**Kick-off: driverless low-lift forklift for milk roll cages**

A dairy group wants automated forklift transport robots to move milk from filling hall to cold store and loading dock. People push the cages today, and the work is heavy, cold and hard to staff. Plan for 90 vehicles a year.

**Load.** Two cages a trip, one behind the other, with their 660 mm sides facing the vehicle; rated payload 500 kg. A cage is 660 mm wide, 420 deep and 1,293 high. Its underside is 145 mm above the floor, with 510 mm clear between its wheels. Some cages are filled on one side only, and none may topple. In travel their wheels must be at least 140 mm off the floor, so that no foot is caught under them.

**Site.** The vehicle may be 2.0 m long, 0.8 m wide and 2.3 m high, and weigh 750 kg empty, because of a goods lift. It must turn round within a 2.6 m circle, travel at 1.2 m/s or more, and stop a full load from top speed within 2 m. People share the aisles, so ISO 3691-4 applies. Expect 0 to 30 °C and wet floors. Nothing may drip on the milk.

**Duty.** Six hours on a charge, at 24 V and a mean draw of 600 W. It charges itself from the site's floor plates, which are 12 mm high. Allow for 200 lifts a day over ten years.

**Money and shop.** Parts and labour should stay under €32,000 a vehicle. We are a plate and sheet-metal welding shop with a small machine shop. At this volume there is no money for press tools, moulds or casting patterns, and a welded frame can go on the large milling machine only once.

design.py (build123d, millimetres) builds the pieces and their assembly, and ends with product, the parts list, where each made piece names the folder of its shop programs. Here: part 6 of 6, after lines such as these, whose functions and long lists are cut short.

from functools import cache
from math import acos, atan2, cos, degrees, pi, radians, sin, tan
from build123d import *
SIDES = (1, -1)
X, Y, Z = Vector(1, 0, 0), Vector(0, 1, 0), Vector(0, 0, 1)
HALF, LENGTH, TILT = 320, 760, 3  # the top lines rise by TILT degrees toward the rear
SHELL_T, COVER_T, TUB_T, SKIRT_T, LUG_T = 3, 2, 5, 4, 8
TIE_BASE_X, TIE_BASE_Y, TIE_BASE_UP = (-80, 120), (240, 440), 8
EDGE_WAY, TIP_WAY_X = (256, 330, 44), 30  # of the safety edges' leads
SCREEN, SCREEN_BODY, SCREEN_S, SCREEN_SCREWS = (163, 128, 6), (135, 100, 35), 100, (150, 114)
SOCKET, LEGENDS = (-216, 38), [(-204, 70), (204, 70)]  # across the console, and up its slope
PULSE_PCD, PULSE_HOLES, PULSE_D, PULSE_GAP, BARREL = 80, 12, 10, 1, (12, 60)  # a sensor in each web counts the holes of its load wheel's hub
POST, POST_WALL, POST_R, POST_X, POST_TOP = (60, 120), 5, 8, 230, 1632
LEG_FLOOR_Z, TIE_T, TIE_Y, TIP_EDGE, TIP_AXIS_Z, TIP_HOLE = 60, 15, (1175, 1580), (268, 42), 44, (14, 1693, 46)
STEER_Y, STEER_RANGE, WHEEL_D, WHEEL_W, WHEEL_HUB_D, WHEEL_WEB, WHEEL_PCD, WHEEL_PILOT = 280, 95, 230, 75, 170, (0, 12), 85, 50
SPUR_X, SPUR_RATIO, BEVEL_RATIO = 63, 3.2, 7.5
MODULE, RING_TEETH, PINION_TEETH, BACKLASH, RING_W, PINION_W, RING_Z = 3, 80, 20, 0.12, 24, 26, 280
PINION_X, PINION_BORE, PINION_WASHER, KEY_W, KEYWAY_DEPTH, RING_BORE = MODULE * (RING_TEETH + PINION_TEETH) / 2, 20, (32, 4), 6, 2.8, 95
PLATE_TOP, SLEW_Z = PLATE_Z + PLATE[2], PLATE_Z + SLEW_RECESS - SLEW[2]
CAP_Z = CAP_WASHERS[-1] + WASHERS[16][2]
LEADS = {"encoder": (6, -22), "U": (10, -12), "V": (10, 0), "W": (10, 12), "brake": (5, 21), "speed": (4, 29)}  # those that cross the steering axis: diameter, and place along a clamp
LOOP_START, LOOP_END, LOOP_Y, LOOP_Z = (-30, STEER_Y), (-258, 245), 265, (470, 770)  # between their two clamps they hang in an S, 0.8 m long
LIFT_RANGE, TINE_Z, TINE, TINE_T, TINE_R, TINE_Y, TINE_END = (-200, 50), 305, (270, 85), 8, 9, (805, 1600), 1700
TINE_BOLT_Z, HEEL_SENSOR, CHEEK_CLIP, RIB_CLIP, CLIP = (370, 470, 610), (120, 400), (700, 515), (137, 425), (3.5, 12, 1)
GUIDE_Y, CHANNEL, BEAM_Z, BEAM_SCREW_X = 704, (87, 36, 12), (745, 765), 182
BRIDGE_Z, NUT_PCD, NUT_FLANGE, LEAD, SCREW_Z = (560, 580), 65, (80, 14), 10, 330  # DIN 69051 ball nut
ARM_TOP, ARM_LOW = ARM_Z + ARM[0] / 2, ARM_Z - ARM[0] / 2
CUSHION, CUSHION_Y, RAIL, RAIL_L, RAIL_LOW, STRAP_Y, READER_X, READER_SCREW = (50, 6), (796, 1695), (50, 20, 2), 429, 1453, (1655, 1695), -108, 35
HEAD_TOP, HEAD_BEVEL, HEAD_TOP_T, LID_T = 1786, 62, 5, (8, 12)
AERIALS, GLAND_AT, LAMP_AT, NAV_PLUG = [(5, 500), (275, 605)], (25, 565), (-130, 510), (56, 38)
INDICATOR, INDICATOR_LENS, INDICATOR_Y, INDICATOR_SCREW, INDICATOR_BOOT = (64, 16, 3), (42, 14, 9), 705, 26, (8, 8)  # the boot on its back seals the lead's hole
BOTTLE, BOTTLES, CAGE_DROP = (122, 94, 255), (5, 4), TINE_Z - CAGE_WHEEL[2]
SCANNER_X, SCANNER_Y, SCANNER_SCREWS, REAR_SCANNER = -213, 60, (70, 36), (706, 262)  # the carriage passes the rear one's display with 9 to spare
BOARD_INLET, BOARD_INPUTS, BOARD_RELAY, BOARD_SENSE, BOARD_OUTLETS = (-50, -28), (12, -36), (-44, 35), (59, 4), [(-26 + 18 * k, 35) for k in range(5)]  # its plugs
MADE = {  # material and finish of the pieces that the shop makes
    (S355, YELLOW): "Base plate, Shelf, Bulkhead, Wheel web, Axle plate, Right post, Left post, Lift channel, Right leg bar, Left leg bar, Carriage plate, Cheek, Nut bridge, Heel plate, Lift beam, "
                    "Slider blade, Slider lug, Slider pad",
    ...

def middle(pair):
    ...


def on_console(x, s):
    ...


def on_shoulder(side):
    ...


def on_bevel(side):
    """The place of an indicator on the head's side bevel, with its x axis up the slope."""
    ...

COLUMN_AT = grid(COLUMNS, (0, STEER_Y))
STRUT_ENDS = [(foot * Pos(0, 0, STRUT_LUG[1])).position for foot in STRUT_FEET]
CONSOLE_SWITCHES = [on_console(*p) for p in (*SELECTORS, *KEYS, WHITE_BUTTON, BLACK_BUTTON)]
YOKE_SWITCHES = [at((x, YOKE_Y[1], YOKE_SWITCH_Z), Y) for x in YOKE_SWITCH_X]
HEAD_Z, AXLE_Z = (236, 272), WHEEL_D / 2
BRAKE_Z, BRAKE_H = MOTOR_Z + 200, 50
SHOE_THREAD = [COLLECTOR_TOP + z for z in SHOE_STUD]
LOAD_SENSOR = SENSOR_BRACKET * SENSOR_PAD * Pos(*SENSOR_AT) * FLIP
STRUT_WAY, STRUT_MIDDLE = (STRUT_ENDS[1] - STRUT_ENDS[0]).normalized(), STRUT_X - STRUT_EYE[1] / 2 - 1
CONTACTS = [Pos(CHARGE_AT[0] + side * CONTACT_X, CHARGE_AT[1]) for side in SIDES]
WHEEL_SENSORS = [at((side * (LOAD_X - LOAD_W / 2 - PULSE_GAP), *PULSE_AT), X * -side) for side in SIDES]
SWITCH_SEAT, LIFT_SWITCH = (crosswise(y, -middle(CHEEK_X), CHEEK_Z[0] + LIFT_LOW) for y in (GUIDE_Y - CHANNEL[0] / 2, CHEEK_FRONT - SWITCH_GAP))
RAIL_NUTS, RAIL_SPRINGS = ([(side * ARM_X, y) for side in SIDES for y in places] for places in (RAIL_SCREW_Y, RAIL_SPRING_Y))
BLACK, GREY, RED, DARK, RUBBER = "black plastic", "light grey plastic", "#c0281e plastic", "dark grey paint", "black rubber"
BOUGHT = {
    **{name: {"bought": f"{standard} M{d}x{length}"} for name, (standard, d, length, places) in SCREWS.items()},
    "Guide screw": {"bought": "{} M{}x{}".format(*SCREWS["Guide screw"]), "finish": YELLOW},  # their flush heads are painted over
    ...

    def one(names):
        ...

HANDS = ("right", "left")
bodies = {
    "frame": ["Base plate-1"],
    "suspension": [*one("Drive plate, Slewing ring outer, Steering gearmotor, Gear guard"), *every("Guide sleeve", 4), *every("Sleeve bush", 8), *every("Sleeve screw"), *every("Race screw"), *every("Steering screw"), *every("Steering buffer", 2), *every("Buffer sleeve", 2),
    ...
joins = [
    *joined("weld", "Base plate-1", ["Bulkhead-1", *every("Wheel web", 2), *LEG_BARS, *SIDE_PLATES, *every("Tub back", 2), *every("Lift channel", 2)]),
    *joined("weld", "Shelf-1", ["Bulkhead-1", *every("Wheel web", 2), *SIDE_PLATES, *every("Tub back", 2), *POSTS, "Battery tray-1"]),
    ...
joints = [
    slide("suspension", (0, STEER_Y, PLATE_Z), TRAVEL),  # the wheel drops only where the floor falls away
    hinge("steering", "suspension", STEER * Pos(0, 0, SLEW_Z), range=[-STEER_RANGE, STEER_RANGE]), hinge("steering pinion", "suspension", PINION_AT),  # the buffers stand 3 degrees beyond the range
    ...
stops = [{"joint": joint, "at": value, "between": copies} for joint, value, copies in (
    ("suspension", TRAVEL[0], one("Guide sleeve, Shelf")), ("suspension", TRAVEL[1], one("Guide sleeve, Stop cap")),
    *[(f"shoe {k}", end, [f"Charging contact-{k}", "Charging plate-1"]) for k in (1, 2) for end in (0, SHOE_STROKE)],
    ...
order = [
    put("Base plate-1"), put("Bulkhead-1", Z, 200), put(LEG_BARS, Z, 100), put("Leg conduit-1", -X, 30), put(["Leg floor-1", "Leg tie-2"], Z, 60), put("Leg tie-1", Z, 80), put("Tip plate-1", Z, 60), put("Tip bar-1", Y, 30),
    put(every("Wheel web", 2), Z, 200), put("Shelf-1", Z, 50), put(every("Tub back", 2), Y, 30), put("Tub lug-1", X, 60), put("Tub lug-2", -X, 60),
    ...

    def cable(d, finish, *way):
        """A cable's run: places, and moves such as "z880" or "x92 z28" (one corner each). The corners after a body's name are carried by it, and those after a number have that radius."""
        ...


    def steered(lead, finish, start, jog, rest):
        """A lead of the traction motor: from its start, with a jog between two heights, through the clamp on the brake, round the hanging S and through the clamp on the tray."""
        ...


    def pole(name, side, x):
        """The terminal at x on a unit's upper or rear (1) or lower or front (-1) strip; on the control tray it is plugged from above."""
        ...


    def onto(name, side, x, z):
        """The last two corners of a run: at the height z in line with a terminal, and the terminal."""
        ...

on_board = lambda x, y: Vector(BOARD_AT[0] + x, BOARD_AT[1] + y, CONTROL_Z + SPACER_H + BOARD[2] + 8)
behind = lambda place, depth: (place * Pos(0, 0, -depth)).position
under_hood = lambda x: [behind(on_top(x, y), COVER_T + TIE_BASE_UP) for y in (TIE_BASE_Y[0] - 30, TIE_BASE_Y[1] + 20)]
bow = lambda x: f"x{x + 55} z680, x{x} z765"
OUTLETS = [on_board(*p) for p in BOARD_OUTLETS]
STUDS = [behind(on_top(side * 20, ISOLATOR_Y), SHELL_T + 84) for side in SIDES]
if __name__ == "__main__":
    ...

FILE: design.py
    PLUS, MINUS, SERVO, FEEDBACK, SIGNAL, NETWORK = RED, RUBBER, "#ee7a1c plastic", "#2f9a4a plastic", GREY, "#2f6fb8 plastic"
    BEND, BLOCK_BACK = 3.6, COVER_T + 42

    # Rails: the battery (25.6 V, 200 Ah) feeds through the 200 A fuse and the isolator, on 35 mm2 cable,
    #   - the drive rail, 24 V 200 A: contactor, bus block, and from there each drive on its own fuse; the precharge relay fills the drives' capacitors through 10 ohm before the contactor closes;
    #   - the logic rail, 24 V 6 A: taken off ahead of the contactor, through the 10 A logic fuse and the DC converter to computer, safety controller, board and sensors;
    #   - the safe rail, 24 V 2.2 A: from the board through the safety relay's two contacts in series and back to it, for both brakes and the contactor coil.
    # Traction motor (72 A rated): three single cores of 25 mm2 from its drive (150 A peak). Lift motor (29 A): 4 x 6 mm2, its drive (70 A peak) on two cores of 16 mm2.
    #   Steering motor (15 A): 4 x 2.5 mm2 from its drive (70 A peak). Motor cables are orange; each encoder goes on a green one to its drive.
    # Stabiliser actuators: motor, brake and Hall encoder on one orange cable each, to the actuator driver (2 x 6 A). While the lift runs, their brakes are off and their current
    #   is held to the clamping force, so that the cages push them up; if their encoders then lag the lift's by 3 mm, the lift stops.
    # Both brakes, lamp, buzzer and contactor coil: outlets 1 to 5 of the output board (1.5 A each), which the safety controller switches.
    # Side indicators: the two lamp outputs of the vehicle computer, which flashes the side that it is about to turn to.
    # Three stop buttons, two safety scanners, three safety edges, console switches, lift switch, tip and heel sensor: inputs of the safety controller, on grey or blue cable.
    #   The yoke's stop cable also carries reset and tag reader.
    # A stop has two channels: the safety relay takes the safe rail away and opens the wired safe torque off of the three servo drives, and the board's switches open each coil's return.
    #   The controller reads back the safe rail, each coil's switch, the relay's break contact and the contactor's mirror contact, and tries each channel alone before every start.
    # The second channels of the traction and steering encoders, and the sensors of both load wheels, go to the speed monitor. By the fastest of the three wheels the controller
    #   picks the scanners' fields, limits the speed in bends and judges standstill; a drive wheel that differs from the load wheels is skidding, and stops the vehicle.
    # The drive wheel carries 2.7 kN. The drive's ramps are held to 0.5 m/s2, 0.8 kN at the tread; the brake gives 1.04 kN, and 0.84 once it has also slowed the rotor, so that the wheel
    #   keeps rolling on a wet floor. A laden stop from 1.5 m/s then takes 1.6 m, for which the front scanner's field is set.
    # The vehicle travels with its tine up. Only while the lift switch is on may the controller mute the rear scanner, which the lowered carriage covers; the vehicle then only
    #   creeps, at 0.3 m/s, with buzzer and lamp on and the edges live. A broken lead, or two outputs that disagree, leave the scanner live and keep the creep.
    # Navigation scanner and radio: network switch. Screen and load sensor: vehicle computer. There is no fan.
    # The charging contacts go straight to the battery's charge port, which is dead until the charger has answered; the battery's management is on the CAN chain.
    # A unit's supply and signals share one cable of several cores. Plugs, lugs and the ties of the fixed runs are left out
    # The traction motor's six leads are of torsion-rated cable; full lock twists their S by 120 degrees a metre. The steering motor's hang in a bow that takes the suspension's travel.
    cables = [
        # Supply
        cable(10, PLUS, (242, 424, 608), "y350, z308, y101", pole("Main fuse", -1, 242)),
        cable(10, PLUS, pole("Main fuse", 1, 248), "z872", (248, STUDS[0].Y, 872), "x20", STUDS[0]),
        cable(10, PLUS, STUDS[1], "z920, y380, x157", *onto("Contactor", 1, 157, 920)),
        cable(10, PLUS, pole("Contactor", -1, 145), "z340", *onto("Bus block", -1, 68, 340)),
        cable(10, MINUS, (242, 424, 580), "y380, z292, y101", *onto("Bus block", -1, 40, 292)),
        cable(10, PLUS, "shoe 1", CONTACTS[0].position + Z * SHOE_THREAD[1], "z156", "frame", "x12, z280, y433, x170, z565"),
        cable(10, MINUS, "shoe 2", CONTACTS[1].position + Z * SHOE_THREAD[1], "z130", "frame", "x-12, z260, y433, x200, z565"),
        cable(5, SIGNAL, (190, 424, 610), "y328, x234, z849, x135 y354, y395", pole("Safety controller", -1, 135)),
        *[cable(d, finish, pole("Bus block", 1, x), pole(drive, -1, x)) for d, finish, drive, x in (
            (10, PLUS, "Traction drive", -148), (10, MINUS, "Traction drive", -133), (9, MINUS, "Steering drive", -30), (8, PLUS, "Lift drive", 63), (8, MINUS, "Lift drive", 73))],
        cable(6, MINUS, pole("Bus block", 1, 83), "z550, y56, x215, y101", pole("Actuator driver", -1, 215)),
        cable(4, PLUS, pole("Contactor", 1, 142), "z515", *onto("Logic fuse", 1, 106, 515)),
        cable(4, PLUS, pole("Logic fuse", -1, 94), "z362, y66, x-20 z315, x-150, y101", pole("DC converter", -1, -150)),
        cable(4, PLUS, pole("Contactor", 1, 170), "z515", *onto("Precharge relay", 1, 205, 515)),
        cable(4, PLUS, pole("Precharge relay", -1, 193), "z368", *onto("Contactor", -1, 158, 368)),
        *[cable(6, MINUS, pole("Bus block", -1, x), pole(name, 1, x)) for name, x in (("DC converter", -155), ("Heater", -35))],
        cable(7, MINUS, pole("DC converter", -1, -210), "z310, x-274, z858, y380", *onto("Vehicle computer", -1, -210, 858)),
        # Motors, encoders and brakes
        *[steered(core, SERVO, (-92, STEER_Y + LEADS[core][1], 563), (625, 672), [f"z905, x{x}", *onto("Traction drive", 1, x, 905)]) for core, x in zip("UVW", (-141, -129, -117))],
        steered("encoder", FEEDBACK, (-17, 265, 653), (663, 677), ["z905, x-156", *onto("Traction drive", 1, -156, 905)]),
        steered("speed", FEEDBACK, (-17, 298, 653), (662, 678), ["z895, x20", *onto("Speed monitor", 1, 52, 895)]),
        steered("brake", SIGNAL, (LOOP_START[0], STEER_Y + LEADS["brake"][1], BRAKE_Z + BRAKE_H), (650, 680), ["z905, x70", OUTLETS[0] + Z * 82, OUTLETS[0]]),
        cable(11, SERVO, "suspension", (PINION_X, 231, 516), "y168, z590", "frame", bow(PINION_X), "z862", *onto("Steering drive", 1, -30, 862)),
        cable(6, FEEDBACK, "suspension", (PINION_X, 231, 556), "y182, z590", "frame", bow(PINION_X), "z835, x8", *onto("Steering drive", 1, 8, 835)),
        cable(4, FEEDBACK, "suspension", (PINION_X + 7, 231, 556), "y188, z590", "frame", bow(PINION_X + 7), "z844, x80 y192, x52", *onto("Speed monitor", -1, 40, 844)),
        cable(14, SERVO, (0, 646, 1010), "y592, x104, y470 z934", *onto("Lift drive", 1, 104, 934)),
        cable(6, FEEDBACK, (0, 646, 1050), "y620, x128, z958", *onto("Lift drive", 1, 128, 958)),
        cable(5, SIGNAL, (40, GUIDE_Y, 980), "x142, z906, y285", OUTLETS[1]),
        cable(6, SERVO, (POST_X, 713, 890), *onto("Actuator driver", 1, POST_X, 890)),
        cable(6, SERVO, (-POST_X, 713, 890), "y350, x214", *onto("Actuator driver", 1, 214, 890)),
        # Controllers, CAN chain and board
        cable(6, SIGNAL, pole("Vehicle computer", -1, -50), "z864", *onto("Safety controller", -1, 68, 864)),
        cable(5, SIGNAL, pole("Safety controller", -1, 80), "z851", *onto("Lift drive", 1, 80, 851)),
        cable(5, SIGNAL, pole("Lift drive", 1, 64), "z790", *onto("Steering drive", 1, 18, 790)),
        cable(5, SIGNAL, pole("Steering drive", 1, -55), "z790", *onto("Traction drive", 1, -107, 790)),
        cable(5, SIGNAL, pole("Lift drive", 1, 138), "z790, y62, x188, y101", pole("Actuator driver", 1, 188)),
        cable(6, MINUS, pole("Safety controller", -1, 100), "z856, y222", on_board(*BOARD_INLET)),
        cable(6, SIGNAL, pole("Safety controller", -1, 169), "z856, y214", on_board(BOARD_INPUTS[0] + 7, BOARD_INPUTS[1])),
        cable(4, SIGNAL, OUTLETS[2], "z902, x230, y665, z1700, x-130, y510, z1648"),
        *[cable(4, SIGNAL, behind(on_bevel(side), INDICATOR_BOOT[1]), behind(on_bevel(side), 65), *way, "z943, y600", *onto("Vehicle computer", 1, x, 943))
          for side, way, x in ((1, ["x-190", "x-224 y654"], -160), (-1, ["x-229 y652"], -175))],
        cable(4, SIGNAL, OUTLETS[3], "z876, y215", *onto("Buzzer", 1, -104, 876)),
        cable(4, SIGNAL, OUTLETS[4], "z845, y52, x165 y30 z455, y53"),
        cable(6, NETWORK, pole("Network switch", 1, -185), "z858", *onto("Vehicle computer", -1, -185, 858)),
        # Stop circuit: relay, safe rail, safe torque off, read-back
        cable(4, SIGNAL, pole("Safety controller", 1, 76), "z852, x54", *onto("Safety relay", 1, 30, 852)),
        cable(4, PLUS, pole("Safety relay", -1, 20), "z844, y322, x106, y285", on_board(*BOARD_RELAY)),
        cable(4, SIGNAL, pole("Safety relay", -1, 0), "z846, y345, x-42, y235, y200 z836, x-10 y128", *onto("Steering drive", 1, -10, 836)),
        *[cable(4, SIGNAL, pole("Steering drive", -1, x), "z540", *onto(drive, -1, to, 540)) for x, drive, to in ((-60, "Traction drive", -120), (0, "Lift drive", 52))],
        cable(4, SIGNAL, on_board(*BOARD_SENSE), "z844, y352, x157, y395", pole("Safety controller", -1, 157)),
        cable(4, SIGNAL, pole("Safety controller", -1, 147), "z866, y340, x205 y300, y45, z440, y78"),
        cable(4, SIGNAL, (192, 78, 428), "y36, x160, y53"),
        cable(4, SIGNAL, pole("Speed monitor", 1, 68), "z854", *onto("Safety controller", -1, 74, 854)),
        # Safety sensors and stop buttons
        cable(6, NETWORK, (-162, 50, 175), "x-88, z882, y335, x116, y395", pole("Safety controller", -1, 116)),
        cable(5, NETWORK, (51, REAR_SCANNER[0] - 14, 240), "x81, y626, z700, y617 z760, z860", *onto("Safety controller", 1, 81, 860)),
        cable(4, SIGNAL, (0, 1679, TIP_AXIS_Z), "y1660, x89.4 y1625 z28, y1165, x87 y1130 z48, y680, z260, y626, z700, y617 z760, z860", *onto("Safety controller", 1, 87, 860)),
        cable(4, SIGNAL, (TIP_WAY_X, 1739, TIP_AXIS_Z), "y1705, x93.6 y1660 z28, y1165, x93 y1130 z48, y680, z260, y626, z700, y617 z760, z860", *onto("Safety controller", 1, 93, 860)),
        cable(4, SIGNAL, "lift", (HEEL_SENSOR[0], 746, HEEL_SENSOR[1]), "y728, z545, x137.5 y700, z500", "frame", "z351, x137 y622.5, z480, x99 y617 z640, z700, z780, z860", *onto("Safety controller", 1, 99, 860)),
        cable(4, FEEDBACK, behind(WHEEL_SENSORS[0], -BARREL[1]), "x180, y585 z125, x208 y560 z150, y322, x258, z882, y210", *onto("Speed monitor", -1, 57, 882)),
        cable(4, FEEDBACK, behind(WHEEL_SENSORS[1], -BARREL[1]), "x-180, y585 z125, x-208 y560 z150, y322, x-246, z889, x30", *onto("Speed monitor", 1, 61, 889)),
        cable(4, SIGNAL, behind(LIFT_SWITCH, -BARREL[1]), "y570, x-240 y500, y400, x-250 y338, z899, x108, y395", pole("Safety controller", -1, 108)),
        cable(4, SIGNAL, (HALF, *EDGE_WAY[1:]), "x256, z858, y365, x180, y395", pole("Safety controller", -1, 180)),
        cable(4, SIGNAL, (-HALF, *EDGE_WAY[1:]), "x-256, z872, y362, x90, y395", pole("Safety controller", -1, 90)),
        *[cable(5, SIGNAL, behind(on_shoulder(side), BLOCK_BACK + 1), behind(on_shoulder(side), 75), f"z{z}", *onto("Safety controller", 1, x, z)) for side, x, z in ((1, 152, 915), (-1, 120, 902))],
        # Head and stabiliser
        cable(7, SERVO, (196, 650, 1906), "x245, y635 z1838, x130 y545, x85 z1880, x25 y565, z1715, x235, y660, z945, y300", *onto("Network switch", 1, -170, 945)),
        cable(7, NETWORK, pole("Radio", 1, -165), "y648, x-190 y660 z1690, x-235, z945, y400", *onto("Network switch", 1, -198, 945)),
        *[cable(3, MINUS, (*p, HEAD_TOP - 8), f"z{z}, x{x}, y465, z1652", pole("Radio", -1, x)) for p, x, z in zip(AERIALS, (-185, -205), (1720, 1740))],
        cable(7, SIGNAL, "stabiliser", behind(YOKE_SWITCHES[0], BLOCK_BACK), "y1625, x187, z1520, y706, z1425, x125 y690", "frame", "z1620, z1688, x225 y660, z945, y620, x190 y590, y505", pole("Safety controller", 1, 190)),
        cable(4, SIGNAL, "stabiliser", behind(YOKE_SWITCHES[1] * Pos(-15, 0), 30), "x15"),
        cable(4, SIGNAL, "stabiliser", (READER_X, 1650, 1513), "y1625, z1585, x-40 y1670, x-15"),
        cable(4, SIGNAL, "stabiliser", (LOAD_SENSOR * Pos(0, -20, 15)).position, (LOAD_SENSOR * Pos(0, -45, 15)).position, "y725, z1450, y675", "frame", "z1620, z1676, x-230 y665, z901, y560", *onto("Vehicle computer", 1, -200, 901)),
        # Console
        cable(6, NETWORK, "hood", behind(on_console(0, 130), SCREEN_BODY[2]), behind(on_console(0, 130), 60), *under_hood(TIE_BASE_X[0]), "frame", "y500 z1062, y600, z1000, y520", pole("Vehicle computer", 1, -80)),
        cable(6, SIGNAL, "hood", behind(CONSOLE_SWITCHES[5] * Pos(0, 10), BLOCK_BACK), behind(CONSOLE_SWITCHES[5] * Pos(0, 10), 68), *under_hood(TIE_BASE_X[1]), "frame", "y500 z1062, x170 y600, z1000, y560, y505", pole("Safety controller", 1, 170)),
        *[cable(3, SIGNAL, "hood", behind(a, depth), behind(a, 62), behind(b, 62), behind(b, BLOCK_BACK)) for a, b, depth in (
            (on_console(*SOCKET), CONSOLE_SWITCHES[2], 24), *[(CONSOLE_SWITCHES[i] * Pos(6, 0), CONSOLE_SWITCHES[j] * Pos(-6, 0), BLOCK_BACK) for i, j in ((2, 0), (0, 1), (1, 4), (4, 5), (5, 3))])],
    ]

    product = {
        "name": "Automated guided low-lift forklift for milk roll cages",
        "yearly": 90,
        "pieces": {**{name: {"folder": name.lower().replace(" ", "_").replace("-", "_"), "material": material, "finish": finish} for (material, finish), names in MADE.items() for name in names.split(", ")}, **BOUGHT},
        "bodies": bodies, "joins": joins, "joints": joints, "stops": stops,
        "loops": [{"between": [f"{hand} strut case", "hood"], "at": list(STRUT_ENDS[1] + X * side * STRUT_MIDDLE), "axis": list(X)} for hand, side in zip(HANDS, SIDES)],
        "couples": [
            {"follows": "steering pinion", "drive": "steering", "ratio": -RING_TEETH / PINION_TEETH, "between": one("Pinion, Ring gear")},
            {"follows": "layshaft", "drive": "traction", "ratio": -BEVEL_RATIO, "between": one("Gear layshaft, Wheel shaft"), "unit": True},
            {"follows": "traction rotor", "drive": "layshaft", "ratio": -SPUR_RATIO, "between": one("Gear input, Gear layshaft"), "unit": True},
            {"follows": "ball screw", "drive": "lift", "ratio": -360 / LEAD, "between": one("Ball screw, Ball nut"), "unit": True},
        ],
        "drives": [
            {"joint": "traction", "by": one("Traction motor, Traction rotor"), "rated": 100, "peak": 220, "speed": 750, "brake": True},
            {"joint": "steering", "by": one("Steering gearmotor, Steering output"), "rated": 120, "peak": 250, "speed": 60},
            {"joint": "lift", "by": one("Lift gearmotor, Lift output"), "rated": 7500, "peak": 14000, "speed": 60, "brake": True},
            {"joint": "stabiliser", "by": one("Actuator case, Actuator rod"), "rated": 800, "peak": 1000, "speed": 70, "brake": True},  # both actuators, in step; they outrun the lift
        ],
        "tools": [{"on": "Tine-1", "at": [0, middle((TINE_Y[0], TINE_END)), TINE_Z], "payload_kg": 500}],
        "springs": [*[{"copy": f"Drive spring-{k}", "from": ["suspension", [*p, PLATE_TOP]], "to": ["frame", [*p, CAP_Z]]} for k, p in enumerate(COLUMN_AT, 1)],
                    *[{"copy": f"Rail spring-{k}", "from": [f"rail {(k + 1) // 2}", [*p, RAIL_LOW + RAIL[2]]], "to": ["stabiliser", [*p, ARM_LOW]]} for k, p in enumerate(RAIL_SPRINGS, 1)]],
        "rolls": {"along": [0, -1, 0], "driven_by": "traction",
                  "wheels": [["traction", "Drive tyre-1"], *[[f"{hand} wheel", f"Load tyre-{k}"] for k, hand in enumerate(HANDS, 1)], *[[f"castor wheel {k}", f"Castor wheel-{k}"] for k in range(1, 5)]]},
        "carries": [{"on": ["Tine-1"], "newtons": 4900}],
        "cables": cables, "order": order,
        "show": [
            {"move": {"traction": -150}, "seconds": 0.8}, {"move": {"lift": -100, "stabiliser": -100}, "seconds": 0.7}, {"move": {"lift": -CAGE_DROP, "stabiliser": 0}, "seconds": 0.6},
            {"move": {"traction": 340, **{f"cage {k}": round(radians(150 + 340) * AXLE_Z) for k in (1, 2)}}, "seconds": 1.4}, {"move": {"steering": STEER_RANGE}, "seconds": 0.5}, {"move": {"steering": 0}, "seconds": 0.5},
            {"move": {"traction": -150, "cage 1": 0, "cage 2": 0}, "seconds": 1.4}, {"move": {"lift": 0}, "seconds": 0.8}, {"move": {"traction": 0}, "seconds": 0.8},
        ],
        "spec": {"grams": 600000, "volts": 24, "watts": 600, "run_hours": 6, "celsius": [0, 30], "hot": {"Heater-1": 60}},
    }
